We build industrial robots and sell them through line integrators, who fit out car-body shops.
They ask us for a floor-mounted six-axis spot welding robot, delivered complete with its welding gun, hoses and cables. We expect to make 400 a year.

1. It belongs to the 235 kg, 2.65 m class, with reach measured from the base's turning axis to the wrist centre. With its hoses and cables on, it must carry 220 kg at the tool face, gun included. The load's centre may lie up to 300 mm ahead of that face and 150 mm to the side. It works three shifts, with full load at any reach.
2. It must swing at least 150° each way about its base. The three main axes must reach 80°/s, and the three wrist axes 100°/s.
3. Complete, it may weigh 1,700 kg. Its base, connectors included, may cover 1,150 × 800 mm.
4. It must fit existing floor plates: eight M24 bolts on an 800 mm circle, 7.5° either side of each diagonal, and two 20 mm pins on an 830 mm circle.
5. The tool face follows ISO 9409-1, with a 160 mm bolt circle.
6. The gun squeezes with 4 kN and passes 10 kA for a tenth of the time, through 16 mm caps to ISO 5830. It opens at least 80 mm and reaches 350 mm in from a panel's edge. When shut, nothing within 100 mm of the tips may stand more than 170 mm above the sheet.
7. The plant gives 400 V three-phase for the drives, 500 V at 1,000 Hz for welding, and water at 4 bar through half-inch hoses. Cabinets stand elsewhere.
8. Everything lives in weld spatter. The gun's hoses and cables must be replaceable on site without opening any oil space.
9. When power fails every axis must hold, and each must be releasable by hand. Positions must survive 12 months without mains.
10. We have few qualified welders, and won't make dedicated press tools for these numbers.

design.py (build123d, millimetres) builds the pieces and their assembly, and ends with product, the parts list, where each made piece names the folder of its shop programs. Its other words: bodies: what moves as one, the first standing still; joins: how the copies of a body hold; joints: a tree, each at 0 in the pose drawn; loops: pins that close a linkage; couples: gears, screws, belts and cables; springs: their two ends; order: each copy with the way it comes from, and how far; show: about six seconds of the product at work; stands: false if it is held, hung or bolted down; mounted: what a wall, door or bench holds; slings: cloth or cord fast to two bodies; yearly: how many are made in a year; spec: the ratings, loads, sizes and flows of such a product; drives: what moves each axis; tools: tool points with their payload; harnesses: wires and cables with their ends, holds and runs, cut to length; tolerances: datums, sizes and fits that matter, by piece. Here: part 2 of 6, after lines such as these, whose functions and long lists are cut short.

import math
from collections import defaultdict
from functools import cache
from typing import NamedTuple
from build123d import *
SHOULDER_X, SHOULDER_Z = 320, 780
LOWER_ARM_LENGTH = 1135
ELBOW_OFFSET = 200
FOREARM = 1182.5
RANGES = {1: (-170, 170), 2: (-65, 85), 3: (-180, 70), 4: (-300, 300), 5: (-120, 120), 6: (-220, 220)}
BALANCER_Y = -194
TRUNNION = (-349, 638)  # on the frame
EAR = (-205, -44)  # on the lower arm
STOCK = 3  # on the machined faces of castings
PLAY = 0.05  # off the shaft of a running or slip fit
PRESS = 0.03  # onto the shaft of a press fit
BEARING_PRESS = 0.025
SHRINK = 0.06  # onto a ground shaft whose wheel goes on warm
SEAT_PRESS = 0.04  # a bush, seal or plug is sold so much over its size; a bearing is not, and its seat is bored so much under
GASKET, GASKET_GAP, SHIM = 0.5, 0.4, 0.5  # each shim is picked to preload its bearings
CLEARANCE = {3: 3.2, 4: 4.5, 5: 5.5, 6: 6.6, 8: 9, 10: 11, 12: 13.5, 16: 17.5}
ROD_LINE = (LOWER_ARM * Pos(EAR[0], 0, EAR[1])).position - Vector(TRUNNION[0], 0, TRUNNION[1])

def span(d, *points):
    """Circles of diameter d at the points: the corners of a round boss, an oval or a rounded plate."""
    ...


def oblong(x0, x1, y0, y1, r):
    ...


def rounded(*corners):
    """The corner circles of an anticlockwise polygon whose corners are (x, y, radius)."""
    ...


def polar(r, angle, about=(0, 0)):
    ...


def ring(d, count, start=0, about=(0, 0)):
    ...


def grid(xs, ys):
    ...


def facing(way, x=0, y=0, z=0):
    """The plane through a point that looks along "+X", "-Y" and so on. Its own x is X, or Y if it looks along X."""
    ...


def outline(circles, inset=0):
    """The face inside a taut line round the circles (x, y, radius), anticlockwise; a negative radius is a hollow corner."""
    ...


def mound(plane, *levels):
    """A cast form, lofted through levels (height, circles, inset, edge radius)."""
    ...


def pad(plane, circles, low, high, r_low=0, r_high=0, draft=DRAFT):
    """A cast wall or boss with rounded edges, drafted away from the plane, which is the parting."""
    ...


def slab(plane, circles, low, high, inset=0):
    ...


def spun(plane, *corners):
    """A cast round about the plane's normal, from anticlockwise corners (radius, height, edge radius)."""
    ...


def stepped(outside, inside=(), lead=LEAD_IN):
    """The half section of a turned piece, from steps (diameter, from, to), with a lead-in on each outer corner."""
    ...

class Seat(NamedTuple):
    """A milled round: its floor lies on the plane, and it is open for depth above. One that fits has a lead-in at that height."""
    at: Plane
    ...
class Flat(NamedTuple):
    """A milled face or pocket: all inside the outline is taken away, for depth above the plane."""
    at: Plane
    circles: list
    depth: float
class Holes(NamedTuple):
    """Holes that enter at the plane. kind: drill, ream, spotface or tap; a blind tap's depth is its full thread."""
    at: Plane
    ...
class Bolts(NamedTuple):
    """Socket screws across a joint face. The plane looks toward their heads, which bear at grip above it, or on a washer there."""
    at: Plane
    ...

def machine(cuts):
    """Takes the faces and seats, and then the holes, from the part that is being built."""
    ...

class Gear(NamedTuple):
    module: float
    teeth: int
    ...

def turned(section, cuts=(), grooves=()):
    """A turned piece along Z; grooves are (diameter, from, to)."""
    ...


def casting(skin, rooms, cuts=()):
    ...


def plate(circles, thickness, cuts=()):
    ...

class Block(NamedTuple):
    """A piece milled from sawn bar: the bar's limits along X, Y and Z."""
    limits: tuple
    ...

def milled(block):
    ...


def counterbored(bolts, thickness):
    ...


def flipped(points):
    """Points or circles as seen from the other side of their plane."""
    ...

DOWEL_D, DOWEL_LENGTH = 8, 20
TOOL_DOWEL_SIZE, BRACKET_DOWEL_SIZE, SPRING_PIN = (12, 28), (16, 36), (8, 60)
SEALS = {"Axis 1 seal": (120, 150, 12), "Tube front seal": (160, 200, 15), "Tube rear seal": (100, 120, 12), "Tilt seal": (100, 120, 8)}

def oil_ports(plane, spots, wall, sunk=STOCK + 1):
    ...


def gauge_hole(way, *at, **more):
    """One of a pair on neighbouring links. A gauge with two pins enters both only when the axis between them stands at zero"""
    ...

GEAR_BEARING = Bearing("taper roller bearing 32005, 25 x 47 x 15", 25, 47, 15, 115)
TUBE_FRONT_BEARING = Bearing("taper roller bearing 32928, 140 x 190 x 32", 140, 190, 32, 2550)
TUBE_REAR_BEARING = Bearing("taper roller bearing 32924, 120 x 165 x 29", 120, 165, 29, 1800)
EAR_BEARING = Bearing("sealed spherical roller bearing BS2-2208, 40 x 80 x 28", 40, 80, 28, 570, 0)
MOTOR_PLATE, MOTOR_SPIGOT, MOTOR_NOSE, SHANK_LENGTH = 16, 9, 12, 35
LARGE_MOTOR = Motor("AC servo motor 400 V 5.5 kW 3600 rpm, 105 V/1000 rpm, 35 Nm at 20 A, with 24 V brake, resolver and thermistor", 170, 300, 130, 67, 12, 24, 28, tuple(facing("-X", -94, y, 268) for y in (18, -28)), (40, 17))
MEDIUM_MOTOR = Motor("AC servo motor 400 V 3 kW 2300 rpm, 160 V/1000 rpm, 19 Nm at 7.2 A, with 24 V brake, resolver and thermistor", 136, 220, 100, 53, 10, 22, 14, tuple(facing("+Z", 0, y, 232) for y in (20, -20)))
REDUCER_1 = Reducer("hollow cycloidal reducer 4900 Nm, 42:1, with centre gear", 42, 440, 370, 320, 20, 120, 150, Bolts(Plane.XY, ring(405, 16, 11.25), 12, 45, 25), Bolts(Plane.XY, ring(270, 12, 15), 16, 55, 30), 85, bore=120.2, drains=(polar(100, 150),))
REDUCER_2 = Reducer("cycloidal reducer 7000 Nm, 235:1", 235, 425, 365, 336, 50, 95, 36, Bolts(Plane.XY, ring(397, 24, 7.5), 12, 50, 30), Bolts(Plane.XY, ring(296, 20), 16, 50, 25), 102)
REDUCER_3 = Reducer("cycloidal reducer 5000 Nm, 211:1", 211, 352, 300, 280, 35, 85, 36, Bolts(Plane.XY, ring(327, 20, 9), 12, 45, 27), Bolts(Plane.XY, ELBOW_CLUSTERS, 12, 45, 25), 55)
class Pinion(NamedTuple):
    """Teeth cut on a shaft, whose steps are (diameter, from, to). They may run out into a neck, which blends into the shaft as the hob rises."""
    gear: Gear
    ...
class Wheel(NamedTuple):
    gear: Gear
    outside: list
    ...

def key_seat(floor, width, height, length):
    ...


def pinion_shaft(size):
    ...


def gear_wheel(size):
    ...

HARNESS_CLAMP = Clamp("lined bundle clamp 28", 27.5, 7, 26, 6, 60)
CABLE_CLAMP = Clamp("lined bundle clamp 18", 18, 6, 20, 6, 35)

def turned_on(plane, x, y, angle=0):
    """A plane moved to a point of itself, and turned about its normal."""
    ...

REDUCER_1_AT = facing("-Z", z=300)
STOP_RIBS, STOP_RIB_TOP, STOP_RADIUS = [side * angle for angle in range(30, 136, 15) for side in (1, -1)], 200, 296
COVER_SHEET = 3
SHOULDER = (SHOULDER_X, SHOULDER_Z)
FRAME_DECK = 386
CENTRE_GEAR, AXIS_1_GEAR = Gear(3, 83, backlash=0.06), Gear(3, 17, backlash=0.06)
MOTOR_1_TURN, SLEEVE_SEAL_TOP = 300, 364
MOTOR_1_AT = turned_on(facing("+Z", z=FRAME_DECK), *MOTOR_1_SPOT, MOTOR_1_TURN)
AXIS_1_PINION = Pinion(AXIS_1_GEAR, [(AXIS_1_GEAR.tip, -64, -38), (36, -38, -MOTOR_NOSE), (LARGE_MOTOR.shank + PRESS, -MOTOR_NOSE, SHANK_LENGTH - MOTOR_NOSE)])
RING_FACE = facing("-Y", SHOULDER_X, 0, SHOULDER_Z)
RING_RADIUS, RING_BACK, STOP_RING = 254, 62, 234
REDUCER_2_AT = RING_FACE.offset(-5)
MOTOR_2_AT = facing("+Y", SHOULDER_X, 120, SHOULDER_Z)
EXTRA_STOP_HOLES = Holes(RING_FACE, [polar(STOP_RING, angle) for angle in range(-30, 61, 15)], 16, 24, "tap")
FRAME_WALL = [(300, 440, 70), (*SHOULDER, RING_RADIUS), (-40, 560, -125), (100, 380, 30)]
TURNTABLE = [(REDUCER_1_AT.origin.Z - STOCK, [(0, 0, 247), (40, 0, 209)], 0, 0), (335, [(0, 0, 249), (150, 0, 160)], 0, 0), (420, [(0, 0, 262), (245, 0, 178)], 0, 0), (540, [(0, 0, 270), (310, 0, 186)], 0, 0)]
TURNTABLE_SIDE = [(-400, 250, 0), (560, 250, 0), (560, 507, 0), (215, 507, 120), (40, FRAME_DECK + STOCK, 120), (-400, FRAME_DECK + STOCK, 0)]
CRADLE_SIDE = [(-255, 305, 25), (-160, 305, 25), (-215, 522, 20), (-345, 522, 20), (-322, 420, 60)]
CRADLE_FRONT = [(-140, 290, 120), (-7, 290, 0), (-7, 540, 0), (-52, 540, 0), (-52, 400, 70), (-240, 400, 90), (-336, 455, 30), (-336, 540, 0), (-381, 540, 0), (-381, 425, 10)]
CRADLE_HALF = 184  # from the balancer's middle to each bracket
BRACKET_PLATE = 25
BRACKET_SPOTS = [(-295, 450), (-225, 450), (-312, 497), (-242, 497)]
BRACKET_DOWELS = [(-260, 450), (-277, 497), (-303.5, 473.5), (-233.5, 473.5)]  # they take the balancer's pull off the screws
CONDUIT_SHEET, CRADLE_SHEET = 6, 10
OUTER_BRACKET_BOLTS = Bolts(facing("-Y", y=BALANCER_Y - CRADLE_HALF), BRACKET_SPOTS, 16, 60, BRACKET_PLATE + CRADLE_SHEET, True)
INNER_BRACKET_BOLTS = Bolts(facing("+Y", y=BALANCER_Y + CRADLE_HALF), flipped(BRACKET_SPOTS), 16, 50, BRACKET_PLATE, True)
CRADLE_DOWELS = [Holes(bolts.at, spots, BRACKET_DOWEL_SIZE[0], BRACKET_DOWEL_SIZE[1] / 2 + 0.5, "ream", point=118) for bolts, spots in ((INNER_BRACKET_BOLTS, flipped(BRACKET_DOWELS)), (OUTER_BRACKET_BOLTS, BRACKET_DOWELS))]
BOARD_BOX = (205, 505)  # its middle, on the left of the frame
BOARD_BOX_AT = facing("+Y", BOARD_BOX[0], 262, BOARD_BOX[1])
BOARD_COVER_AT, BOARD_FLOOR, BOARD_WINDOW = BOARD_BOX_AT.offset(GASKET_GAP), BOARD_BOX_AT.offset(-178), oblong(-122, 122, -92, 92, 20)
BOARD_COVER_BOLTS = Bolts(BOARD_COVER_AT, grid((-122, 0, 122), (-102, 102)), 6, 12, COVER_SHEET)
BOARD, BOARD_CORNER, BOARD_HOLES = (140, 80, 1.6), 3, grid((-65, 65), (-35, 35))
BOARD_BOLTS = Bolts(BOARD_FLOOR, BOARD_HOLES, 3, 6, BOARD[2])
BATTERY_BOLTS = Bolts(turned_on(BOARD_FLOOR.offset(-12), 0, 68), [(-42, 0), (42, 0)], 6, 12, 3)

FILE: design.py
BOX_GROMMET_AT, BOX_GROMMET = facing("+Z", 125, 190, BOARD_BOX[1] + 116), (22, 50, 14, 58, 5)

# The stop pins of axes 1 and 3 are tempered to yield at 750 MPa. The drives' peaks give 520 and 610 MPa in them, and 135 and 170 on their seats.
# In a crash the shank bends and takes the energy, its thick root leaves the casting whole, and the pin is replaced
STOP_PIN_D, STOP_PIN_LENGTH, STOP_PIN_ROOT, STOP_PIN_SEAT, STOP_PIN_BOSS = 40, 140, 60, 60, 100
STOP_PIN_AT = facing("-Z", x=STOP_RADIUS, z=REDUCER_1_AT.origin.Z + STOP_PIN_SEAT)
STOP_PIN_BOLT = Bolts(STOP_PIN_AT, [(0, 0)], 12, 120, 104)
STOP_PIN_JOURNAL = (STOP_PIN_ROOT - 0.02, 0, STOP_PIN_SEAT)
STOP_PIN_SECTION = [
    corner
    for r, z in stepped([STOP_PIN_JOURNAL, (STOP_PIN_D, STOP_PIN_SEAT, STOP_PIN_LENGTH)], [(CLEARANCE[STOP_PIN_BOLT.m], 0, STOP_PIN_BOLT.grip), (20, STOP_PIN_BOLT.grip, STOP_PIN_LENGTH)])
    for corner in ([(r + 3, z), (r, z + 6)] if (2 * r, z) == (STOP_PIN_D, STOP_PIN_SEAT) else [(r, z)])  # the shank flares into the root
]
STAND_PLATE = 6
STAND_BOLTS = Bolts(facing("-Y"), [polar(STOP_RING, angle, SHOULDER) for angle in (165, 180, 195)], 10, 20, STAND_PLATE)
SHOULDER_BRACKET_BOLTS = Bolts(facing("-Y", y=-212), [(300, 402), (340, 402)], 8, 20, CONDUIT_SHEET)
DAMPER_SIZE = (60, 44, 20)
# Buffered stops lie just beyond both ends of axes 2, 3 and 5. For axis 2, a block on the lower arm runs between two like it on the frame's ring
OVERTRAVEL, STRIKER_ANGLE, STOP_BLOCK_HALF, STOP_BLOCK_HEIGHT = 2.5, 42.5, 12.5, 70
STOP_BLOCK_MITRE = rounded((*polar(200, STOP_BLOCK_HALF), 11), (*polar(RING_RADIUS, STOP_BLOCK_HALF), 2), (RING_RADIUS + 3, 3, 11), (290, 3, 11), (290, 90, 11), (195, 90, 11))
STOP_BLOCK_BOLTS = Bolts(Plane.XY, [polar(STOP_RING, angle) for angle in (-5, 5)], 16, 70, 50)
STOP_BLOCK_LEAD = 2 * STOP_BLOCK_HALF + round(math.degrees(DAMPER_SIZE[2] / STOP_RING)) + OVERTRAVEL
FRAME_STOPS_AT = [turned_on(RING_FACE, 0, 0, STRIKER_ANGLE - end - math.copysign(STOP_BLOCK_LEAD, end)) for end in RANGES[2]]
STOP_DAMPER_BOLTS = [Bolts(Plane(Rot(0, 0, side * STOP_BLOCK_HALF) * turned_on(facing(way, 242, 0, 38), 0, 0, 90).location), [(0, 0)], 8, 20, 6) for side, way in ((-1, "-Y"), (1, "+Y"))]
STOP_BLOCK = Block((214, RING_RADIUS, -58, 58, 0, STOP_BLOCK_HEIGHT), [
    *(Flat(facing(way, z=STOP_BLOCK_HEIGHT / 2).offset(-1), mitre, STOP_BLOCK_HEIGHT / 2 + 1) for way in ("+Z", "-Z") for mitre in (STOP_BLOCK_MITRE, flipped(STOP_BLOCK_MITRE))),
    *counterbored(STOP_BLOCK_BOLTS, STOP_BLOCK_HEIGHT),
])
STOP_BLOCK_THREADS = [bolt.tapped() for bolt in STOP_DAMPER_BOLTS]
SHOULDER_DAMPER_BOLT = Bolts(facing("+Z", 410, -108, 504), [(0, 0)], 8, 20, 6)
FRAME_OIL = [*oil_ports(facing("+Z", z=FRAME_DECK), [(-100, -115)], 36), *oil_ports(MOTOR_2_AT.offset(-28), [(0, -160), (120, 105)], 32, 31)]

FRAME_CUTS = [
    Seat(REDUCER_1_AT, 2 * STOP_RADIUS + STOP_PIN_BOSS + 2, STOCK),
    Seat(REDUCER_1_AT.offset(-24), REDUCER_1.body, 24, True),
    REDUCER_1.on_case(REDUCER_1_AT).tapped(),
    Seat(STOP_PIN_AT, STOP_PIN_ROOT, STOP_PIN_SEAT, True),
    STOP_PIN_BOLT.tapped(),
    Flat(MOTOR_1_AT, oblong(-87, 87, -87, 87, 15), 25),
    LARGE_MOTOR.seat(MOTOR_1_AT),
    LARGE_MOTOR.threads(MOTOR_1_AT),
    *FRAME_OIL,
    Seat(BOX_GROMMET_AT, 62, 4),
    Seat(BOX_GROMMET_AT.offset(-16), BOX_GROMMET[1], 16),
    Flat(SHOULDER_DAMPER_BOLT.at, oblong(-42, 42, -34, 34, 12), STOCK),
    SHOULDER_DAMPER_BOLT.tapped(),
    Seat(facing("-Z", z=SLEEVE_SEAL_TOP), 150, 14, True),
    Seat(RING_FACE, 2 * RING_RADIUS + 2, STOCK),
    Flat(STAND_BOLTS.at, oblong(40, 104, 670, 770, 12), STOCK),
    Seat(REDUCER_2_AT, REDUCER_2.flange + 9, 5),
    Seat(REDUCER_2_AT.offset(-30), REDUCER_2.body, 30, True),
    REDUCER_2.on_case(REDUCER_2_AT).tapped(),
    EXTRA_STOP_HOLES,
    *(STOP_BLOCK_BOLTS.on(plane).tapped() for plane in FRAME_STOPS_AT),
    gauge_hole("+X", SHOULDER_X + RING_RADIUS, 42, SHOULDER_Z),
    STAND_BOLTS.tapped(),
    Flat(OUTER_BRACKET_BOLTS.at, oblong(-380, -120, 280, 550, 12), STOCK),
    OUTER_BRACKET_BOLTS.tapped(),
    Flat(SHOULDER_BRACKET_BOLTS.at, oblong(275, 365, 378, 426, 12), STOCK),
    SHOULDER_BRACKET_BOLTS.tapped(),
    Seat(MOTOR_2_AT, 300, STOCK),
    LARGE_MOTOR.seat(MOTOR_2_AT),
    LARGE_MOTOR.threads(MOTOR_2_AT),
    Flat(INNER_BRACKET_BOLTS.at, flipped(oblong(-380, -150, 420, 550, 12)), STOCK),
    INNER_BRACKET_BOLTS.tapped(),
    *CRADLE_DOWELS,
    Flat(BOARD_BOX_AT, oblong(-150, 150, -128, 128, 12), STOCK),
    BOARD_COVER_BOLTS.on(BOARD_BOX_AT).tapped(),
    Holes(BOARD_FLOOR.offset(STOCK), BOARD_HOLES, 20, STOCK, "spotface"),
    BOARD_BOLTS.tapped(),
    BATTERY_BOLTS.tapped(),
]


def stop_pin_core(floor):
    return slab(floor, span(STOP_PIN_ROOT - 2 * STOCK), STOCK, STOP_PIN_SEAT + 12)


@cache
def frame_skin():
    side = facing("-Y")
    with BuildPart() as skin:
        add(Solid.make_loft([Plane.XY.offset(z) * outline(circles).outer_wire() for z, circles, _, _ in TURNTABLE]))
        add(slab(side, rounded(*TURNTABLE_SIDE), -400, 400), mode=Mode.INTERSECT)
        add(pad(side, FRAME_WALL, -RING_BACK, STOCK, 14))
        add(spun(facing("+Y", SHOULDER_X, 0, SHOULDER_Z), (0, 40, 0), (222, 40, 0), (212, 84, 20), (132, 120 + STOCK, 10), (0, 120 + STOCK, 0)))
        add(pad(facing("+Y", BOARD_BOX[0], 0, BOARD_BOX[1]), oblong(-143, 143, -123, 123, 28), 36, BOARD_BOX_AT.origin.Y + STOCK))
        with BuildPart():  # the balancer's cradle
            add(pad(side, rounded(*CRADLE_SIDE), 0, 400, draft=1.1))
            add(slab(facing("+X"), rounded(*CRADLE_FRONT), -400, 0), mode=Mode.INTERSECT)
        add(spun(facing("+Z", x=STOP_RADIUS), (0, TURNTABLE[0][0], 0), (STOP_PIN_BOSS / 2, TURNTABLE[0][0], 0), (STOP_PIN_BOSS / 2 + 6, 385, 0), (0, 385, 0)))
        add(pad(side, span(40, *SHOULDER_BRACKET_BOLTS.spots), 90, STOCK - SHOULDER_BRACKET_BOLTS.at.origin.Y))
    return skin.part


@cache
def frame_rooms():
    with BuildPart() as oil_room_1:
        add(spun(Plane.XY, (0, 280, 0), (182, 280, 0), (182, 322, 0), (188, 326, 0), (188, 350, 8), (64, 350, 0), (64, 440, 0), (0, 440, 0)))
        add(slab(MOTOR_1_AT, span(68), -40, 20))
        add(pad(Plane.XY, span(60, (165, 45), (215, 52)), 338, 374, 8, 8, 0))
    with BuildPart() as oil_room_2:
        add(spun(facing("+Y", SHOULDER_X, 0, SHOULDER_Z), (0, -20, 0), (179.5, -20, 0), (179.5, 32, 0), (187, 35, 0), (187, 64, 8), (120, 89, 20), (40, 89, 4), (40, 140, 0), (0, 140, 0)))
    with BuildPart() as tray:  # open to the lower arm, with the harness's window in its rim
        add(mound(Plane.XY, (370, [(0, 0, 238), (175, 0, 152)], 0, 10), (425, [(0, 0, 246), (244, 0, 162)], 0, 0), (541, [(0, 0, 254), (308, 0, 171)], 0, 0)))
        add(slab(Plane.XY, oblong(-400, 600, -400, -STOCK - 1, 0.5), 300, 600), mode=Mode.INTERSECT)
        add(pad(facing("+Z", *tuple(SHOULDER_DAMPER_BOLT.at.origin)[:2], FRAME_DECK), oblong(-36, 90, -90, 28, 12), 0, 160), mode=Mode.SUBTRACT)
        add([pad(Plane.XY.offset(360), span(d, spot), 0, 60) for d, spot in ((190, (0, 0)), (56, FRAME_OIL[0].spots[0]))], mode=Mode.SUBTRACT)
        add(slab(Plane.XY, oblong(-400, -158, -400, 0, 1), 300, 600), mode=Mode.SUBTRACT)
        add(slab(facing("-Y"), span(76, (195, 442), (250, 450)), 100, 300))
        add(pad(STOP_PIN_AT, span(STOP_PIN_BOSS), -34, 0, 6), mode=Mode.SUBTRACT)
        add(pad(facing("-Y"), oblong(110, 395, 398, 515, 30), -44, 10, 10, draft=0))
        add(pad(facing("-Y"), oblong(342, 388, 448, 492, 20), -100, 0, 10, draft=0))
    with BuildPart() as box:
        add(slab(BOARD_BOX_AT, BOARD_WINDOW, -30, 20))
        add(pad(BOARD_BOX_AT, oblong(-118, 118, -86, 98, 16), -190, -140, 8, 0, 0))
        add(pad(BOARD_BOX_AT, oblong(-127, 127, -107, 107, 20), -155, -20, 8, 4, 0))
        add([pad(BOARD_FLOOR, span(12, spot), -20, STOCK, draft=0) for spot in BOARD_HOLES], mode=Mode.SUBTRACT)
        add(slab(BOX_GROMMET_AT, span(44), -40, 20))
    cradle_pocket = pad(Plane.XY, oblong(-254, -196, -200, -56, 20), 345, 470, 10, draft=0)
    nose_pocket = pad(Plane(Pos(*polar(176, -55, (270, 0)), 467) * Rot(0, 0, -55) * Rot(0, 21, 0) * facing("+X").location), oblong(-20, 20, -20, 20, 5), 0, 20, 2, draft=0)
    return [oil_room_1.part, oil_room_2.part, tray.part, box.part, cradle_pocket, nose_pocket, stop_pin_core(STOP_PIN_AT)]


def make_frame():
    return casting(frame_skin(), frame_rooms(), FRAME_CUTS)


def make_centre_gear():
    """Part of reducer 1, in its coordinates."""
    collar, end = REDUCER_1.disc_room[0] + PLAY, REDUCER_1.disc_room[1] - PLAY
    return gear_wheel(Wheel(CENTRE_GEAR, [(CENTRE_GEAR.tip, -47, -23), (REDUCER_1.sun, -23, collar), (REDUCER_1.sun + 3.5, collar, end)], [(126, -47, end)]))


def make_axis_1_pinion():
    return pinion_shaft(AXIS_1_PINION)


def make_stop_pin():
    return turned(STOP_PIN_SECTION)


def make_stop_block():
    return milled(STOP_BLOCK._replace(cuts=[*STOP_BLOCK.cuts, *STOP_BLOCK_THREADS]))


def make_damper(length, width, height, bolt):
    foot = oblong(-length / 2, length / 2, -width / 2, width / 2, round(width / 5))
    with BuildPart() as damper:
        add(mound(Plane.XY, (0, foot, 0, 0), (height, foot, width // 11, width // 14)))
        machine([bolt.on(Plane.XY).clear(), bolt.on(Plane.XY).sunk(height)])
    return damper.part


# ================================================================ lower arm

ELBOW = (0, LOWER_ARM_LENGTH)
ARM_PARTING = facing("-Y", y=-215)
ARM_WALL = 12
ARM_SIDE = [(0, 0, 206), (48, 250, 205), (*ELBOW, 168), (-58, 1000, 150), (-305, 295, -200)]  # circles of its outline; the hollow one clears the balancer until the rear buffer is used up
ARM_CROWN = [(0, 0, 170), (40, 250, 150), (*ELBOW, 118), (-40, 990, 100), (-400, 330, -335)]  # and of its outer face
ARM_OUTER = -305
ARM_FRONT = [(-82, -260, 0), (-82, 212, 0), (-100, 245, 30), (-100, 560, 150), (-182, 730, 150), (-182, 1340, 0), (-214, 1340, 0), (-232, 1120, 200), (-330, 860, 0), (-330, -260, 0)]
ARM_HOLLOW = [(-118, 60, 0), (-113, 260, 0), (-113, 557, 150), (-195, 727, 150), (-195, 930, 40), (-219, 975, 0), (-219, 1030, 0), (-252, 1030, 0), (-320, 850, 0), (-320, 480, 0), (-262, 190, 0), (-150, 60, 0)]
ARM_SCOOP = [(-136, -260, 0), (-168, 50, 150), (-280, 160, 80), (-310, 380, 0), (-420, 380, 0), (-420, -260, 0)]
ARM_WINDOWS = [(50, 560), (30, 730)]  # on its inner side, over the harness clamps
ARM_CLAMPS_AT = [facing("+Y", x, ARM_OUTER + ARM_WALL, z) for x, z in ARM_WINDOWS]
SHOULDER_BOLTS = REDUCER_2.on_output(facing("-Y", y=REDUCER_2_AT.origin.Y))
REDUCER_3_AT = facing("-Y", y=-105)  # on the arm housing
ELBOW_BOLTS = REDUCER_3.on_output(facing("-Y", y=REDUCER_3_AT.origin.Y, z=LOWER_ARM_LENGTH))
FORK_GAP, FORK_OUTER = 58, -250
# The fork's cheeks run up into the arm's back. Its slot follows the swing of the ear and the rod, and leaves a bridge between them
FORK = [(*EAR, 42), (0, 0, -165), (-123, 149, 28), (-172, 55, 40)]
FORK_FRONT = [(-90, -100, 0), (-90, 190, 0), (-278, 190, 0), (-298, 70, 60), (FORK_OUTER - STOCK, 16, 25), (FORK_OUTER - STOCK, -100, 0)]
FORK_RELIEF = [(0, 214, 0), (160, 214, 0), (179, 233, 6), (182, 320, 0), (0, 320, 0)]  # room for the tool that faces the seats of the shoulder's screws
FORK_SLOT = [(*EAR, 60), (-176, -4, 18), (-255, 93, 30), (-330, -40, 60), (-180, -150, 40)]
EAR_SHAFT_AT = facing("-Y", EAR[0], -145, EAR[1])
EAR_SHAFT_BOLT = Bolts(EAR_SHAFT_AT, [(0, 0)], 12, 110, 92)
CARRIER_AT = facing("-Y", y=-315)
CARRIER_BOLTS = Bolts(CARRIER_AT, [(-85, 870), (73, 870), (-25, 390), (125, 390)], 10, 20, CONDUIT_SHEET)
ELBOW_DAMPER_BOLT = Bolts(turned_on(facing("+X", x=212), -205, 755, 90), [(0, 0)], 8, 20, 6)
STRIKER_AT = turned_on(facing("+Y", y=SHOULDER_BOLTS.at.origin.Y + 5), 0, 0, -STRIKER_ANGLE)
# Axis 3's stop pin stands in the arm housing's lug, and its buffer meets one of two bosses on the inner side of the lower arm
ELBOW_PIN_RADIUS, ELBOW_PIN_ANGLE, PIN_BUFFER = 208, 10, (STOP_PIN_D - 1.2, 64, 26)
ELBOW_STOP_STEPS = {63: 213, 53: 224}  # height and reach: the gear case passes over the toe
ELBOW_STOP = {height: rounded(*((x, PIN_BUFFER[1] / 2 + y, 5) for x, y in ((169, 0), (reach, 0), (188, 60), (149, 60)))) for height, reach in ELBOW_STOP_STEPS.items()}
ELBOW_STOPS = [
    (turned_on(ARM_PARTING, *ELBOW, ELBOW_PIN_ANGLE - end - math.copysign(OVERTRAVEL, end)), boss if end < 0 else flipped(boss), height)
    for end in RANGES[3]
    for height, boss in ELBOW_STOP.items()
]

LOWER_ARM_CUTS = [
    *(cut for bolts, unit, d in ((SHOULDER_BOLTS, REDUCER_2, 680), (ELBOW_BOLTS, REDUCER_3, 338)) for floor in [facing("+Y", *bolts.at.origin)] for cut in (Seat(floor.offset(5), d, STOCK), Seat(floor, unit.output, 5, True))),
    SHOULDER_BOLTS.sunk(STOCK + 3),
    SHOULDER_BOLTS.clear(),
    ELBOW_BOLTS.sunk(STOCK + 3),
    ELBOW_BOLTS.clear(),
    Seat(facing("-Y", EAR[0], FORK_OUTER, EAR[1]), 100, STOCK + 1),
    Seat(EAR_SHAFT_AT.offset(22), 50, 83, True),
    Seat(EAR_SHAFT_AT, 40, 22, True),
    EAR_SHAFT_BOLT.tapped(),
    Holes(CARRIER_AT.offset(STOCK), CARRIER_BOLTS.spots, 40, STOCK, "spotface"),
    CARRIER_BOLTS.tapped(24),
    *(HARNESS_CLAMP.bolts(facing("-Y", x, ARM_OUTER, z)).tapped(ARM_WALL) for x, z in ARM_WINDOWS),
    Flat(ELBOW_DAMPER_BOLT.at, oblong(-50, 50, -40, 40, 12), STOCK),
    ELBOW_DAMPER_BOLT.tapped(28),
    STOP_BLOCK_BOLTS.on(STRIKER_AT).tapped(34),
    gauge_hole("+X", 207, -110, 0),
    gauge_hole("+X", 169, -200, LOWER_ARM_LENGTH),
]


@cache
def balancer_fork():
    with BuildPart() as fork:
        add(pad(ARM_PARTING, FORK, -115, 80, 10))
        add(slab(facing("+X"), rounded(*FORK_FRONT), -400, 400), mode=Mode.INTERSECT)
        add(spun(facing("-Y"), *FORK_RELIEF), mode=Mode.SUBTRACT)
    return fork.part


@cache
def lower_arm_skin():
    crown = ARM_PARTING.origin.Y - ARM_OUTER
    with BuildPart() as skin:
        add(mound(ARM_PARTING, (-140, ARM_SIDE, 5, 0), (0, ARM_SIDE, 0, 0), (32, ARM_SIDE, 2, 30), (crown, ARM_CROWN, 0, 24)))
        add(slab(facing("+X"), rounded(*ARM_FRONT), -400, 400), mode=Mode.INTERSECT)
        add(balancer_fork())
        add([pad(ARM_PARTING, span(36, spot), crown - 12, crown + 10 + STOCK) for spot in CARRIER_BOLTS.spots])
        add(pad(ARM_PARTING, oblong(170, 212 + STOCK, 718, 792, 6), -33, 16))
        add([pad(plane, boss, -height, 0, 3) for plane, boss, height in ELBOW_STOPS])
    return skin.part


@cache
def lower_arm_rooms():
    crown, outside = ARM_PARTING.origin.Y - ARM_OUTER, facing("-Y", y=-400)
    with BuildPart() as hollow:
        add(mound(ARM_PARTING, (-140, ARM_SIDE, ARM_WALL + 5, 0), (27, ARM_SIDE, ARM_WALL + 1, 18), (crown - ARM_WALL, ARM_CROWN, 5, 12)))
        add(slab(facing("+X"), rounded(*ARM_HOLLOW), -400, 400), mode=Mode.INTERSECT)
        add(mound(outside, (-282, [(0, 0, 168), (140, 100, 55)], 0, 6), (0, [(0, 0, 194), (140, 100, 55)], 0, 0)))
        add(pad(outside, [(*ELBOW, 143), (0, 1020, 70)], -182, 0, 6, draft=0))
        add([slab(facing("-Y"), span(76, (x, z - 13), (x, z + 13)), 60, 230) for x, z in ARM_WINDOWS])
        add(balancer_fork(), mode=Mode.SUBTRACT)
    with BuildPart() as scoop:  # the rim of the shoulder pocket falls away toward the hub, beside the fork
        add(slab(facing("+X"), rounded(*ARM_SCOOP), -400, 400))
        add(balancer_fork(), mode=Mode.SUBTRACT)
        add(pad(facing("-Y", y=BALANCER_Y), FORK_SLOT, -FORK_GAP / 2, FORK_GAP / 2, 10, 10, 0))
        add(slab(EAR_SHAFT_AT, span(49), 10, 22 + STOCK), mode=Mode.SUBTRACT)
    return [hollow.part, scoop.part]


def make_lower_arm():
    return casting(lower_arm_skin(), lower_arm_rooms(), LOWER_ARM_CUTS)


# ================================================================ balancer: Z runs along the rod, from the trunnions or from the ear

SHELL_RADIUS, SHELL_REAR, SHELL_FLOOR, GUIDE_SEAT = 178, -150, 353, 368
TRUNNION_D = 50
EAR_FOOT, PISTON_HUB, PISTON_BACK, PISTON_FACE, PISTON_RIM = -84, -544, -586, -604, -618  # the piston is dished, with its nut in the hollow


class Spring(NamedTuple):
    """One of the nest. At each end it stands on a step of the height rise, and the next step centres it."""
    wire: float
    outside: float
    coils: float  # the active ones
    rise: float

    @property
    def fitted(self):
        return SHELL_FLOOR - ROD_LINE.length - PISTON_FACE - 2 * self.rise

    @property
    def free(self):
        return SPRING_FREE - 2 * self.rise


# Together the springs pull 22 kN with axis 2 upright, and 37 kN with it right forward; over that stroke the shear in each goes from about 450 to 750 MPa
SPRING_FREE, SPRING_PILOT = 825, 18
SPRINGS = {"Outer spring": Spring(27, 324, 6.5, 0), "Middle spring": Spring(22, 262, 8, 5), "Inner spring": Spring(18, 210, 10.25, 10)}
SPRING_SEATS = [
    corner
    for spring, top in zip(SPRINGS.values(), [*(spring.rise for spring in SPRINGS.values()), SPRING_PILOT][1:])
    for corner in ((spring.outside / 2 - spring.wire - 1, spring.rise), (spring.outside / 2 - spring.wire - 2, top))
]
SHELL_SECTION = [(0, SHELL_REAR - STOCK, 0), (196, SHELL_REAR - STOCK, 0), (196, -118, 8), (SHELL_RADIUS, -102, 10), (SHELL_RADIUS, 370, 26), (120, 373, 8), (117, 398, 6), (0, 398, 0)]
SHELL_HOLLOW = [(0, -180, 0), (165, -180, 0), (165, -120, 10), (167, -105, 10), (167, SHELL_FLOOR, 4), *((r, SHELL_FLOOR - rise, 0) for r, rise in SPRING_SEATS), (47, SHELL_FLOOR - SPRING_PILOT, 0), (47, GUIDE_SEAT + STOCK, 0), (88, GUIDE_SEAT + STOCK, 2), (91, 420, 0), (0, 420, 0)]
REAR_PLATE = 15
REAR_PLATE_BOLTS = Bolts(facing("-Z", z=SHELL_REAR), ring(356, 8, 22.5), 12, 35, REAR_PLATE)
REAR_CAP_BOLTS = Bolts(REAR_PLATE_BOLTS.at.offset(REAR_PLATE), ring(150, 4, 45), 6, 12, COVER_SHEET)
REAR_CAP_INSIDE = FilletPolyline((0, 18), (44, 18), (60, 0), (87, 0), radius=9)
GUIDE_BOLTS = Bolts(facing("+Z", z=GUIDE_SEAT), ring(136, 6, 30), 10, 30, 12)
GUIDE_END, GUIDE_WALL, ROD_D, ROD_BUSH = 190, GUIDE_SEAT - SHELL_FLOOR + SPRING_PILOT, 50, (50.1, 55, 40)
GUIDE_SECTION = stepped([(76, GUIDE_END, 330), (100 - PLAY, 330, GUIDE_SEAT), (160, GUIDE_SEAT, GUIDE_SEAT + 12)], [(ROD_BUSH[1], GUIDE_END, GUIDE_SEAT + 12)])
GUIDE_CUTS = [GUIDE_BOLTS.clear()]
ROD_SECTION = stepped([(24, PISTON_BACK - 34, PISTON_BACK + 6), (30 - PLAY, PISTON_BACK + 6, PISTON_HUB), (ROD_D, PISTON_HUB, EAR_FOOT), (24, EAR_FOOT, EAR_FOOT + 36)], lead=1.5)
ROD_RELIEFS = [(19.6, PISTON_BACK, PISTON_BACK + 6), (19.6, EAR_FOOT, EAR_FOOT + 6)]
ROD_THREADS = [(24, 3, PISTON_BACK - 34, PISTON_BACK + 1), (24, 3, EAR_FOOT + 5, EAR_FOOT + 36)]
EAR_WIDTH = 38
EAR_SHAFT_SECTION = stepped([(40 - 0.02, 0.5, 63), (50 - PLAY, 63, 105)], [(13.5, 0.5, EAR_SHAFT_BOLT.grip), (20, EAR_SHAFT_BOLT.grip, 105)])
EAR_SPACER_SECTION = stepped([(49, 0, 13)], [(40.2, 0, 13)], 0.5)

SHELL_CUTS = [
    Seat(REAR_PLATE_BOLTS.at, 410, STOCK),
    REAR_PLATE_BOLTS.tapped(),
    Seat(GUIDE_BOLTS.at, 166, STOCK),
    Seat(GUIDE_BOLTS.at.offset(-GUIDE_WALL - 1), 100, GUIDE_WALL + 1, True),
    GUIDE_BOLTS.tapped(GUIDE_WALL),
    *(cut for way in ("+Y", "-Y") for cut in (Seat(facing(way).offset(CRADLE_HALF + BRACKET_PLATE - 6), 80, STOCK), Seat(facing(way).offset(CRADLE_HALF - 0.2), 110, BRACKET_PLATE, island=TRUNNION_D - PLAY))),
    Holes(facing("+Y", y=12), [(-SHELL_RADIUS - 14, -78)], 14, 24, through=True),
]
PISTON_CUTS = [Seat(facing("+Z", z=PISTON_HUB), 100, STOCK), Holes(facing("+Z", z=PISTON_HUB), [(0, 0)], 30, PISTON_HUB - PISTON_BACK, "ream", True), Seat(facing("-Z", z=PISTON_BACK), 60, STOCK)]
EAR_CUTS = [
    Seat(facing("-Y").offset(EAR_WIDTH / 2), 200, STOCK),
    Seat(facing("-Y").offset(-EAR_BEARING.width / 2), EAR_BEARING.seat(), (EAR_WIDTH + EAR_BEARING.width) / 2, True),
    Seat(facing("+Y").offset(EAR_WIDTH / 2), 200, STOCK),
    Seat(facing("-Z", z=EAR_FOOT), 90, STOCK),
    Holes(facing("-Z", z=EAR_FOOT), [(0, 0)], 24, 47, "tap", True),
]
TRUNNION_BRACKET = [(-300, 444, 20), (-208, 444, 20), (*TRUNNION, 56)]
TRUNNION_BUSH = (TRUNNION_D, 55, 20)
TRUNNION_BRACKET_CUTS = [Seat(facing("+Z", *TRUNNION, -0.5), TRUNNION_BUSH[1], BRACKET_PLATE + 0.5, True), Holes(Plane.XY.offset(BRACKET_PLATE), BRACKET_DOWELS, BRACKET_DOWEL_SIZE[0], BRACKET_PLATE, "ream", True)]
# With the cap off, two M16 jacking screws bear on the piston and take the springs' pull, to fit the balancer or to take it off
REAR_PLATE_CUTS = [REAR_CAP_BOLTS.on(Plane.XY.offset(REAR_PLATE)).tapped(REAR_PLATE), Holes(Plane.XY.offset(REAR_PLATE), ring(144, 2), 16, REAR_PLATE, "tap", True)]

@cache
def balancer_shell_skin():
    with BuildPart() as skin:
        add(spun(Plane.XY, *SHELL_SECTION))
        for way in ("+Y", "-Y"):
            top = CRADLE_HALF + BRACKET_PLATE - 6 + STOCK
            add(spun(facing(way), (0, 160, 0), (58, 160, 0), (48, CRADLE_HALF + STOCK, 3), (29, CRADLE_HALF + STOCK, 2), (28, top, 0), (0, top, 0)))
        add(pad(facing("-Y"), [(-SHELL_RADIUS - 10, 78, 22), (-SHELL_RADIUS + 12, 52, 12), (-SHELL_RADIUS + 12, 104, 12)], -11, 11, 4, 4))  # lifting eye
    return skin.part


def balancer_shell_rooms():
    return [spun(Plane.XY, *SHELL_HOLLOW)]


def make_balancer_shell():
    return casting(balancer_shell_skin(), balancer_shell_rooms(), SHELL_CUTS)


def piston_skin():
    back, hub = PISTON_BACK - STOCK, PISTON_HUB + STOCK
    seats = [(r, PISTON_FACE + rise, 0) for r, rise in SPRING_SEATS]
    return spun(Plane.XY, (0, back, 0), (40, back, 6), (60, PISTON_RIM, 4), (112, PISTON_RIM, 20), (159, PISTON_FACE - 10, 3), (160, PISTON_FACE, 0), *seats, (70, seats[-1][1], 10), (42, -568, 10), (36, hub, 0), (0, hub, 0))


def make_piston():
    return casting(piston_skin(), [], PISTON_CUTS)


def make_rod_guide():
    return turned(GUIDE_SECTION, GUIDE_CUTS)


def make_balancer_rod():
    return turned(ROD_SECTION, grooves=ROD_RELIEFS)


def rod_ear_skin():
    return pad(facing("-Y"), [(0, 0, 53), (-28, EAR_FOOT + 2, 5), (28, EAR_FOOT + 2, 5)], -EAR_WIDTH / 2 - STOCK, EAR_WIDTH / 2 + STOCK)


def rod_ear_rooms():
    return [slab(facing("-Y"), span(72), -40, 40)]


def make_rod_ear():
    return casting(rod_ear_skin(), rod_ear_rooms(), EAR_CUTS)


def make_ear_shaft():
    return turned(EAR_SHAFT_SECTION)


def make_ear_spacer():
    return turned(EAR_SPACER_SECTION)


def coil_spring(size):
    return turned(stepped([(size.outside, 0, size.fitted)], [(size.outside - 2 * size.wire, 0, size.fitted)], 0))


def make_outer_spring():
    return coil_spring(SPRINGS["Outer spring"])


def make_middle_spring():
    return coil_spring(SPRINGS["Middle spring"])


def make_inner_spring():
    return coil_spring(SPRINGS["Inner spring"])


def make_rear_plate(cuts=REAR_PLATE_CUTS):
    return plate(span(388), REAR_PLATE, [REAR_PLATE_BOLTS.on(Plane.XY).clear(), Seat(Plane.XY, 110, REAR_PLATE), *cuts])


def make_rear_cap():
    with BuildPart() as cap:
        with BuildSketch(Plane.XZ):
            with BuildLine():
                add(REAR_CAP_INSIDE)
                offset(amount=COVER_SHEET, side=Side.LEFT)
            make_face()
        revolve(axis=Axis.Z)
        machine([REAR_CAP_BOLTS.on(Plane.XY).clear()])
    return cap.part


def make_trunnion_bracket(cuts=TRUNNION_BRACKET_CUTS):
    holes = [Holes(Plane.XY.offset(BRACKET_PLATE), spots, d, BRACKET_PLATE, through=True) for spots, d in ((BRACKET_SPOTS, 18), ([TRUNNION], 52))]
    return plate(TRUNNION_BRACKET, BRACKET_PLATE, [*holes, *cuts])


def make_trunnion_cap():
    plug = (TRUNNION_BUSH[1] + SEAT_PRESS) / 2
    with BuildPart() as cap:
        add(spun(Plane.XY, (0, -4, 0), (plug, -4, 0), (plug, 0, 0), (46, 0, 0), (44, 8, 6), (0, 11, 0)))
    return cap.part


# ================================================================ arm housing and axis 4: the gears are laid out along X, in (y, z)

ALONG_TUBE = facing("+X")
TUBE_AXIS = (0, ELBOW_OFFSET)
# The gear shafts of axes 4 and 5 run on fixed centres: in each housing and each cover, their seats are bored in one set-up with the dowel holes.
# The centres are measured, and each shaft is picked by its tooth thickness for 0.03 of backlash. The motor's mesh has more, which is under half a minute of arc at the joint
MOTOR_BACKLASH = 0.04
AXIS_4_GEARS = [Gear(1.5, 13, 0.4, MOTOR_BACKLASH), Gear(1.5, 125, -0.4, MOTOR_BACKLASH), Gear(3, 12, 0.4), Gear(3, 96, -0.4)]
AXIS_4_MESH = -35
AXIS_4_SHAFT_SPOT = polar(3 * (12 + 96) / 2, AXIS_4_MESH, TUBE_AXIS)
MOTOR_4_SPOT = polar(1.5 * (13 + 125) / 2, 50, AXIS_4_SHAFT_SPOT)
GEAR_CASE = [(*TUBE_AXIS, 174), (*AXIS_4_SHAFT_SPOT, 123), (*MOTOR_4_SPOT, 104)]
GEAR_CASE_FRONT, GEAR_CASE_FLOOR, GEAR_CASE_FACE, HOUSING_FRONT = -124, -150, -235, 245
MOTOR_3_AT = facing("+Y", y=-12)
MOTOR_4_TURN = -8  # so that its screws pass the seat of the gear shaft
MOTOR_4_AT = turned_on(facing("+X", GEAR_CASE_FRONT), *MOTOR_4_SPOT, MOTOR_4_TURN)
FRONT_BEARING_X, REAR_BEARING_X, FRONT_SEAL_X = 190, -125, HOUSING_FRONT - SEALS["Tube front seal"][2]
NOSE_STOCK = 10  # cast level with the stop lug, so that the raw housing stands on both
HOUSING_BARREL = [(0, -140, 0), (112, -140, 0), (106, 150, 80), (117, 185, 20), (116, HOUSING_FRONT + NOSE_STOCK, 5), (0, HOUSING_FRONT + NOSE_STOCK, 0)]
HOUSING_BORE = [(0, -200, 0), (79.5, -200, 0), (79.5, REAR_BEARING_X - STOCK, 0), (76, REAR_BEARING_X - STOCK, 0), (76, -108, 6), (94, -90, 10), (90, 150, 20), (88, 170, 20), (88, FRONT_BEARING_X + STOCK, 0), (92, FRONT_BEARING_X + STOCK, 0), (92, 270, 0), (0, 270, 0)]
HOUSING_HUB = [(0, -108, 0), (188, -108, 0), (186, -66, 14), (128, -30, 30), (122, MOTOR_3_AT.origin.Y + STOCK, 4), (0, MOTOR_3_AT.origin.Y + STOCK, 0)]

GEAR_COVER_PLATE = 14
GEAR_COVER_AT = facing("-X", x=GEAR_CASE_FACE)
GEAR_COVER_SPOTS = [polar(r - 11, angle, (y, z)) for (y, z, r), angles in zip(GEAR_CASE, ((70, 113, 156, 200, 243), (265, 315), (-15, 25, 65))) for angle in angles]
GEAR_COVER_BOLTS = Bolts(GEAR_COVER_AT, flipped(GEAR_COVER_SPOTS), 8, 30, GEAR_COVER_PLATE)
GEAR_COVER_DOWELS = [polar(163, 135, TUBE_AXIS), polar(112, 292, AXIS_4_SHAFT_SPOT)]
HOOD_AT = GEAR_COVER_AT.offset(GEAR_COVER_PLATE + 8)
HOOD_BOLTS = Bolts(HOOD_AT, flipped([(-84, 185), (84, 185), (0, 108)]), 6, 16, 7)
HOOD_LENGTH, HOOD_WALL, HOOD_FOOT, HOOD_END = 200, 5, [(*TUBE_AXIS, 150)], [(0, 178, 124)]
GEAR_COVER_OIL = oil_ports(HOOD_AT, flipped([(140, 40), (205, 235)]), 23)
HOUSING_OIL = oil_ports(facing("+Y", y=-18), [(105, 0), (0, 105)], 32, 10)
ELBOW_PLATE_AT = facing("+Z", z=318)
ELBOW_PLATE_BOLTS = Bolts(ELBOW_PLATE_AT, grid((125, 160), (-25, 25)), 8, 20, 6)
LOOP_PLATE_BOLTS = Bolts(facing("+Y"), [(-62, 122), (-30, 142)], 8, 20, STAND_PLATE)
ELBOW_PIN_SPOT, ELBOW_LUG_AT, ELBOW_LUG_HEIGHT = polar(ELBOW_PIN_RADIUS, ELBOW_PIN_ANGLE), facing("-Y", y=-50), 50
ELBOW_PIN_BOLT = STOP_PIN_BOLT.on(turned_on(ELBOW_LUG_AT.offset(ELBOW_LUG_HEIGHT - STOP_PIN_SEAT), *ELBOW_PIN_SPOT))
# Tapped bosses for an extra stop of axis 3, for a calibration plate and for a lifting eye.
HOUSING_BOSSES = [
    Holes(facing("-Y", y=-118), [polar(206, angle) for angle in (48, 68)], 12, 12, "tap"),
    Holes(facing("-Y", y=-96), [(192, 280), (214, 280)], 6, 10, "tap"),
    Holes(facing("+Z", z=322), [(35, 0)], 12, 16, "tap"),
]

AXIS_4_PINION = Pinion(AXIS_4_GEARS[0], [(AXIS_4_GEARS[0].tip, -57, -MOTOR_NOSE), (MEDIUM_MOTOR.shank + PRESS, -MOTOR_NOSE, SHANK_LENGTH - MOTOR_NOSE)], neck_at=-31)
AXIS_4_SHAFT = Pinion(AXIS_4_GEARS[2], [(25 + BEARING_PRESS, -250, -235), (30, -235, -230), (AXIS_4_GEARS[2].tip, -230, -180), (30 + SHRINK, -180, -150), (25 + BEARING_PRESS, -150, -135)], -166)
AXIS_4_FIRST_WHEEL = Wheel(AXIS_4_GEARS[1], [(AXIS_4_GEARS[1].tip, -180, -158), (50, -158, -153)], [(30, -180, -153)], (8, 18.3))
AXIS_4_WHEEL = Wheel(AXIS_4_GEARS[3], [(AXIS_4_GEARS[3].tip, -228, -184)], [(112, -228, -184)], (20, 60.9))
GEAR_SHIM, TILT_SHIM = (37, 47 - 2 * PLAY, SHIM), (100 + 2 * PLAY, 120, SHIM)  # DIN 988
# The nut draws the wheel up to the tube's shoulder. The spacer is ground to suit each tube, and so sets the preload of its two bearings.
TUBE_SPACER_SECTION = stepped([(132, -184, REAR_BEARING_X - TUBE_REAR_BEARING.width)], [(120.2, -184, REAR_BEARING_X - TUBE_REAR_BEARING.width)], 0.5)


def bearing_seat(mouth, shim=0):
    """A blind seat for a gear shaft's bearing, relieved under the inner ring."""
    depth = GEAR_BEARING.width + shim
    return [Seat(mouth.offset(-depth), GEAR_BEARING.seat(), depth, True), Seat(mouth.offset(-GEAR_BEARING.width - 1.5), 38, 1.5 - shim)]


def gasket(circles, window, inset, bolts, dowels=(), bars=()):
    with BuildPart() as piece:
        with BuildSketch():
            add(outline(circles))
            add(outline(window, inset), mode=Mode.SUBTRACT)
            for bar in bars:
                add(outline(bar))
            with Locations(*bolts.spots, *dowels):
                Circle(CLEARANCE[bolts.m] / 2, mode=Mode.SUBTRACT)
        extrude(amount=GASKET)
    return piece.part


def dowel_holes(plane, spots):
    return Holes(plane, spots, DOWEL_D, DOWEL_LENGTH / 2 + 0.5, "ream")


def dowel_seats(plane, spots):
    """Dowel holes that are bored together with the bearing seats."""
    depth = dowel_holes(plane, spots).depth
    return [Seat(turned_on(plane, *spot).offset(-depth), DOWEL_D, depth, True) for spot in spots]


HOUSING_CUTS = [
    Flat(GEAR_COVER_AT, oblong(-200, 330, -400, 40, 12), STOCK),
    Seat(facing("-X", REAR_BEARING_X, *TUBE_AXIS), TUBE_REAR_BEARING.seat(), REAR_BEARING_X - GEAR_CASE_FLOOR, True),
    *bearing_seat(facing("-X", GEAR_CASE_FLOOR, *AXIS_4_SHAFT_SPOT)),
    GEAR_COVER_BOLTS.tapped(),
    *dowel_seats(GEAR_COVER_AT, flipped(GEAR_COVER_DOWELS)),
    Seat(facing("+X", HOUSING_FRONT, *TUBE_AXIS), 250, NOSE_STOCK),
    Seat(facing("+X", FRONT_SEAL_X, *TUBE_AXIS), *SEALS["Tube front seal"][1:], True),
    Seat(facing("+X", FRONT_BEARING_X, *TUBE_AXIS), TUBE_FRONT_BEARING.seat(), FRONT_SEAL_X - FRONT_BEARING_X, True),
    Flat(MOTOR_4_AT, oblong(-70, 80, -80, 80, 14), STOCK),
    MEDIUM_MOTOR.seat(MOTOR_4_AT),
    MEDIUM_MOTOR.threads(MOTOR_4_AT),
    Seat(REDUCER_3_AT, 380, 30),
    Seat(REDUCER_3_AT.offset(-REDUCER_3.spigot - 2), REDUCER_3.body, REDUCER_3.spigot + 2, True),
    REDUCER_3.on_case(REDUCER_3_AT).tapped(),
    Seat(ELBOW_PIN_BOLT.at, STOP_PIN_ROOT, ELBOW_PIN_BOLT.at.origin.Y - REDUCER_3_AT.origin.Y, True),
    ELBOW_PIN_BOLT.tapped(),
    Flat(MOTOR_3_AT, oblong(-88, 88, -87, 88, 14), STOCK),
    LARGE_MOTOR.seat(MOTOR_3_AT),
    LARGE_MOTOR.threads(MOTOR_3_AT),
    *HOUSING_OIL,
    LOOP_PLATE_BOLTS.tapped(),
    Flat(ELBOW_PLATE_AT, oblong(90, 200, -60, 60, 12), STOCK + 1),
    ELBOW_PLATE_BOLTS.tapped(),
    gauge_hole("+X", 255, -50, 36),
    gauge_hole("-Y", 212, -117, ELBOW_OFFSET),
    *HOUSING_BOSSES,
]


@cache
def arm_housing_skin():
    shoulder = [(*TUBE_AXIS, 135), GEAR_CASE[1], GEAR_CASE[2]]
    with BuildPart() as skin:
        add(spun(facing("+X", 0, *TUBE_AXIS), *HOUSING_BARREL))
        add(spun(facing("+Y"), *HOUSING_HUB))
        add(pad(ELBOW_LUG_AT, [(0, 0, 120), (*ELBOW_PIN_SPOT, STOP_PIN_BOSS / 2), (190, 160, 20), (0, 160, 20)], -25, ELBOW_LUG_HEIGHT, 8, 8))  # web and stop lug
        add(pad(ELBOW_LUG_AT, span(44, ELBOW_PIN_SPOT), -42, 0, 6))
        add(mound(ALONG_TUBE, (GEAR_CASE_FACE - STOCK, GEAR_CASE, 0, 0), (-180, GEAR_CASE, 1, 0), (GEAR_CASE_FRONT - 4, shoulder, 3, 8)))
        add(slab(MOTOR_4_AT, oblong(-63, 68, -68, 68, 14), -20, STOCK))
        add(pad(facing("+Z", z=280), oblong(105, 180, -45, 45, 12), 0, ELBOW_PLATE_AT.origin.Z + STOCK - 280))
        add(pad(LOOP_PLATE_BOLTS.at.offset(-70), span(32, *LOOP_PLATE_BOLTS.spots), 0, 70, 0, 2))
        add([pad(holes.at.offset(-height), span(36, *holes.spots), 0, height, 0, 3) for holes, height in zip(HOUSING_BOSSES, (30, 45, 20))])
    return skin.part


@cache
def arm_housing_rooms():
    shoulder = [(*TUBE_AXIS, 150), GEAR_CASE[1], GEAR_CASE[2]]
    with BuildPart() as gear_room:
        add(spun(facing("+X", 0, *TUBE_AXIS), *HOUSING_BORE))
        add(spun(facing("+Y"), (0, -120, 0), (180, -120, 0), (180, -70, 8), (125, -30, 8), (0, -30, 0)), mode=Mode.SUBTRACT)
        add(mound(ALONG_TUBE, (GEAR_CASE_FACE - 20, GEAR_CASE, 22, 0), (-178, GEAR_CASE, 22.5, 0), (GEAR_CASE_FLOOR, shoulder, 23, 4)))
        add(slab(MOTOR_4_AT, span(50), -40, 20))
    web_pocket = pad(facing("+Y"), span(36, (156, -77)), -54, -20, 8, draft=0)
    return [gear_room.part, web_pocket, stop_pin_core(ELBOW_PIN_BOLT.at), spun(facing("+Y"), (0, -130, 0), (147, -130, 0), (147, -66, 3), (112, -44, 15), (36, -44, 4), (36, 10, 0), (0, 10, 0))]


def make_arm_housing():
    return casting(arm_housing_skin(), arm_housing_rooms(), HOUSING_CUTS)


GEAR_COVER_INSIDE = facing("+X", x=GEAR_CASE_FACE)
REAR_SEAL_AT = facing("-X", -268, *TUBE_AXIS)
GEAR_COVER_CUTS = [
    Flat(GEAR_COVER_INSIDE.offset(-GASKET_GAP), oblong(-200, 330, -40, 400, 12), STOCK + GASKET_GAP),
    *bearing_seat(facing("+X", GEAR_CASE_FACE, *AXIS_4_SHAFT_SPOT), SHIM),
    *dowel_seats(GEAR_COVER_INSIDE, GEAR_COVER_DOWELS),
    Seat(REAR_SEAL_AT, 150, STOCK),
    Seat(REAR_SEAL_AT.offset(-12.5), 120, 12.5, True),
    Seat(facing("-X", HOOD_AT.origin.X, *TUBE_AXIS), 306, 20, island=138),
    HOOD_BOLTS.tapped(),
    GEAR_COVER_BOLTS.sunk(12),
    GEAR_COVER_BOLTS.clear(),
    *GEAR_COVER_OIL,
]


@cache
def gear_cover_skin():
    with BuildPart() as skin:
        add(pad(GEAR_COVER_AT.offset(-STOCK), flipped(GEAR_CASE), 0, GEAR_COVER_PLATE + 8 + 2 * STOCK, 0, 10))
        add(pad(REAR_SEAL_AT.offset(-20), span(146), 0, 20 + STOCK))
    return skin.part


def gear_cover_rooms():
    return [spun(facing("+X", 0, *TUBE_AXIS), (0, -290, 0), (55, -290, 0), (54, -251, 0), (76, -251, 2), (78, -220, 0), (0, -220, 0))]


def make_gear_cover():
    return casting(gear_cover_skin(), gear_cover_rooms(), GEAR_COVER_CUTS)


def make_gear_cover_gasket():
    return gasket(flipped(GEAR_CASE), flipped(GEAR_CASE), 22, GEAR_COVER_BOLTS, flipped(GEAR_COVER_DOWELS))


HOOD_CUTS = [Seat(facing("+X", HOOD_AT.origin.X, *TUBE_AXIS), 320, STOCK), HOOD_BOLTS.sunk(STOCK), HOOD_BOLTS.clear()]


def cable_hood_skin():
    return mound(HOOD_AT, (-STOCK, flipped(HOOD_FOOT), 0, 0), (HOOD_LENGTH, flipped(HOOD_END), 0, 14))


def cable_hood_rooms():
    with BuildPart() as room:
        add(mound(HOOD_AT, (9, flipped([(0, 198, 148)]), HOOD_WALL, 6), (HOOD_LENGTH - HOOD_WALL, flipped(HOOD_END), HOOD_WALL, 9)))
        add(slab(HOOD_AT, flipped(HOOD_END), HOOD_LENGTH - 20, HOOD_LENGTH + 20, 18))
        add(slab(HOOD_AT, flipped(span(142, TUBE_AXIS)), -20, 20))
    return [room.part]


def make_cable_hood():
    return casting(cable_hood_skin(), cable_hood_rooms(), HOOD_CUTS)


def make_axis_4_pinion():
    return pinion_shaft(AXIS_4_PINION)


def make_axis_4_shaft():
    return pinion_shaft(AXIS_4_SHAFT)


def make_axis_4_first_wheel():
    return gear_wheel(AXIS_4_FIRST_WHEEL)


def make_axis_4_wheel():
    return gear_wheel(AXIS_4_WHEEL)


def make_tube_spacer():
    return turned(TUBE_SPACER_SECTION)


# ================================================================ arm tube: its own Z runs along axis 4, from the elbow, and its X toward the wrist's gears

WRIST_NECK = -515  # from the wrist centre
TUBE_FACE = FOREARM + WRIST_NECK
TUBE_TAIL, TUBE_RADIUS, TUBE_FLANGE, TUBE_SPIGOT = -272, 92, 226, 140
TUBE_PLACE = ALONG_TUBE.location
WRIST_BOLTS = Bolts(facing("-X", x=WRIST_NECK), ring(206, 12, 15), 10, 45, 18)
TUBE_JOURNALS = [(100, TUBE_TAIL, -250), (110, -250, -226), (112 + 1.5 * SHRINK, -226, AXIS_4_WHEEL.face[1]), (120 - 0.02, AXIS_4_WHEEL.face[1], -115), (126, -115, 185), (140 + BEARING_PRESS, 185, FRONT_BEARING_X + TUBE_FRONT_BEARING.width), (160, FRONT_BEARING_X + TUBE_FRONT_BEARING.width, 248)]
TUBE_SECTION = stepped([*TUBE_JOURNALS, (TUBE_FLANGE, 248, TUBE_FACE), (TUBE_SPIGOT - 3 * PLAY, TUBE_FACE, TUBE_FACE + 6)])
TUBE_RELIEFS, TUBE_THREADS = [(107, -230, -226)], [(110, 2, -250, -229)]
TUBE_KEY, TUBE_KEY_FLOOR = (20, 12, 40), facing("+X", x=48.5, z=-205)
TUBE_WINDOWS = {"+X": span(70, (0, 396), (0, 454)), "-X": span(84, (0, -380), (0, -545))}
TUBE_PAD_Z, TUBE_PAD_TOP, TUBE_LEDGE = 548, 94, 70
TUBE_PAD_BOLT = Bolts(facing("+X", x=TUBE_PAD_TOP, z=TUBE_PAD_Z), [(0, 0)], 8, 20, 6)
TUBE_CLAMP_AT = facing("-X", x=TUBE_LEDGE, z=TUBE_PAD_Z)
WRIST_DOWELS = [polar(103, angle) for angle in (0, 150)]  # not opposite, so that the wrist goes on one way only
LINER_BOLTS = Bolts(facing("-Z", z=TUBE_TAIL), ring(90, 3), 4, 12, 6)  # the liner keeps the cables off the iron where the tube is narrow
LINER_SECTION = stepped([(99, TUBE_TAIL - LINER_BOLTS.grip, TUBE_TAIL), (79, TUBE_TAIL, -150)], [(74, TUBE_TAIL - LINER_BOLTS.grip, -150)], 2)
# Beyond the liner a wear tube lines the waist of the bore, and a strip covers the edge of the window where the dress pack comes out
TUBE_WAIST, WEAR_TUBE_ENDS, WEAR_TUBE_WALL, EDGE_STRIP = 100, (-95, 205), 4, (2.5, 10)
TUBE_CUTS = [
    Holes(facing("+Z", z=TUBE_FACE), WRIST_BOLTS.spots, CLEARANCE[WRIST_BOLTS.m], WRIST_BOLTS.grip, through=True),
    dowel_holes(facing("+Z", z=TUBE_FACE), flipped(WRIST_DOWELS)),
    LINER_BOLTS.tapped(),
    gauge_hole("+X", x=TUBE_RADIUS + 5, z=255),
    key_seat(TUBE_KEY_FLOOR, *TUBE_KEY),
    Flat(TUBE_PAD_BOLT.at, oblong(-45, 45, -45, 45, 12), STOCK),
    TUBE_PAD_BOLT.tapped(TUBE_PAD_TOP - TUBE_LEDGE),
    CABLE_CLAMP.bolts(TUBE_PAD_BOLT.at).tapped(TUBE_PAD_TOP - TUBE_LEDGE),
]
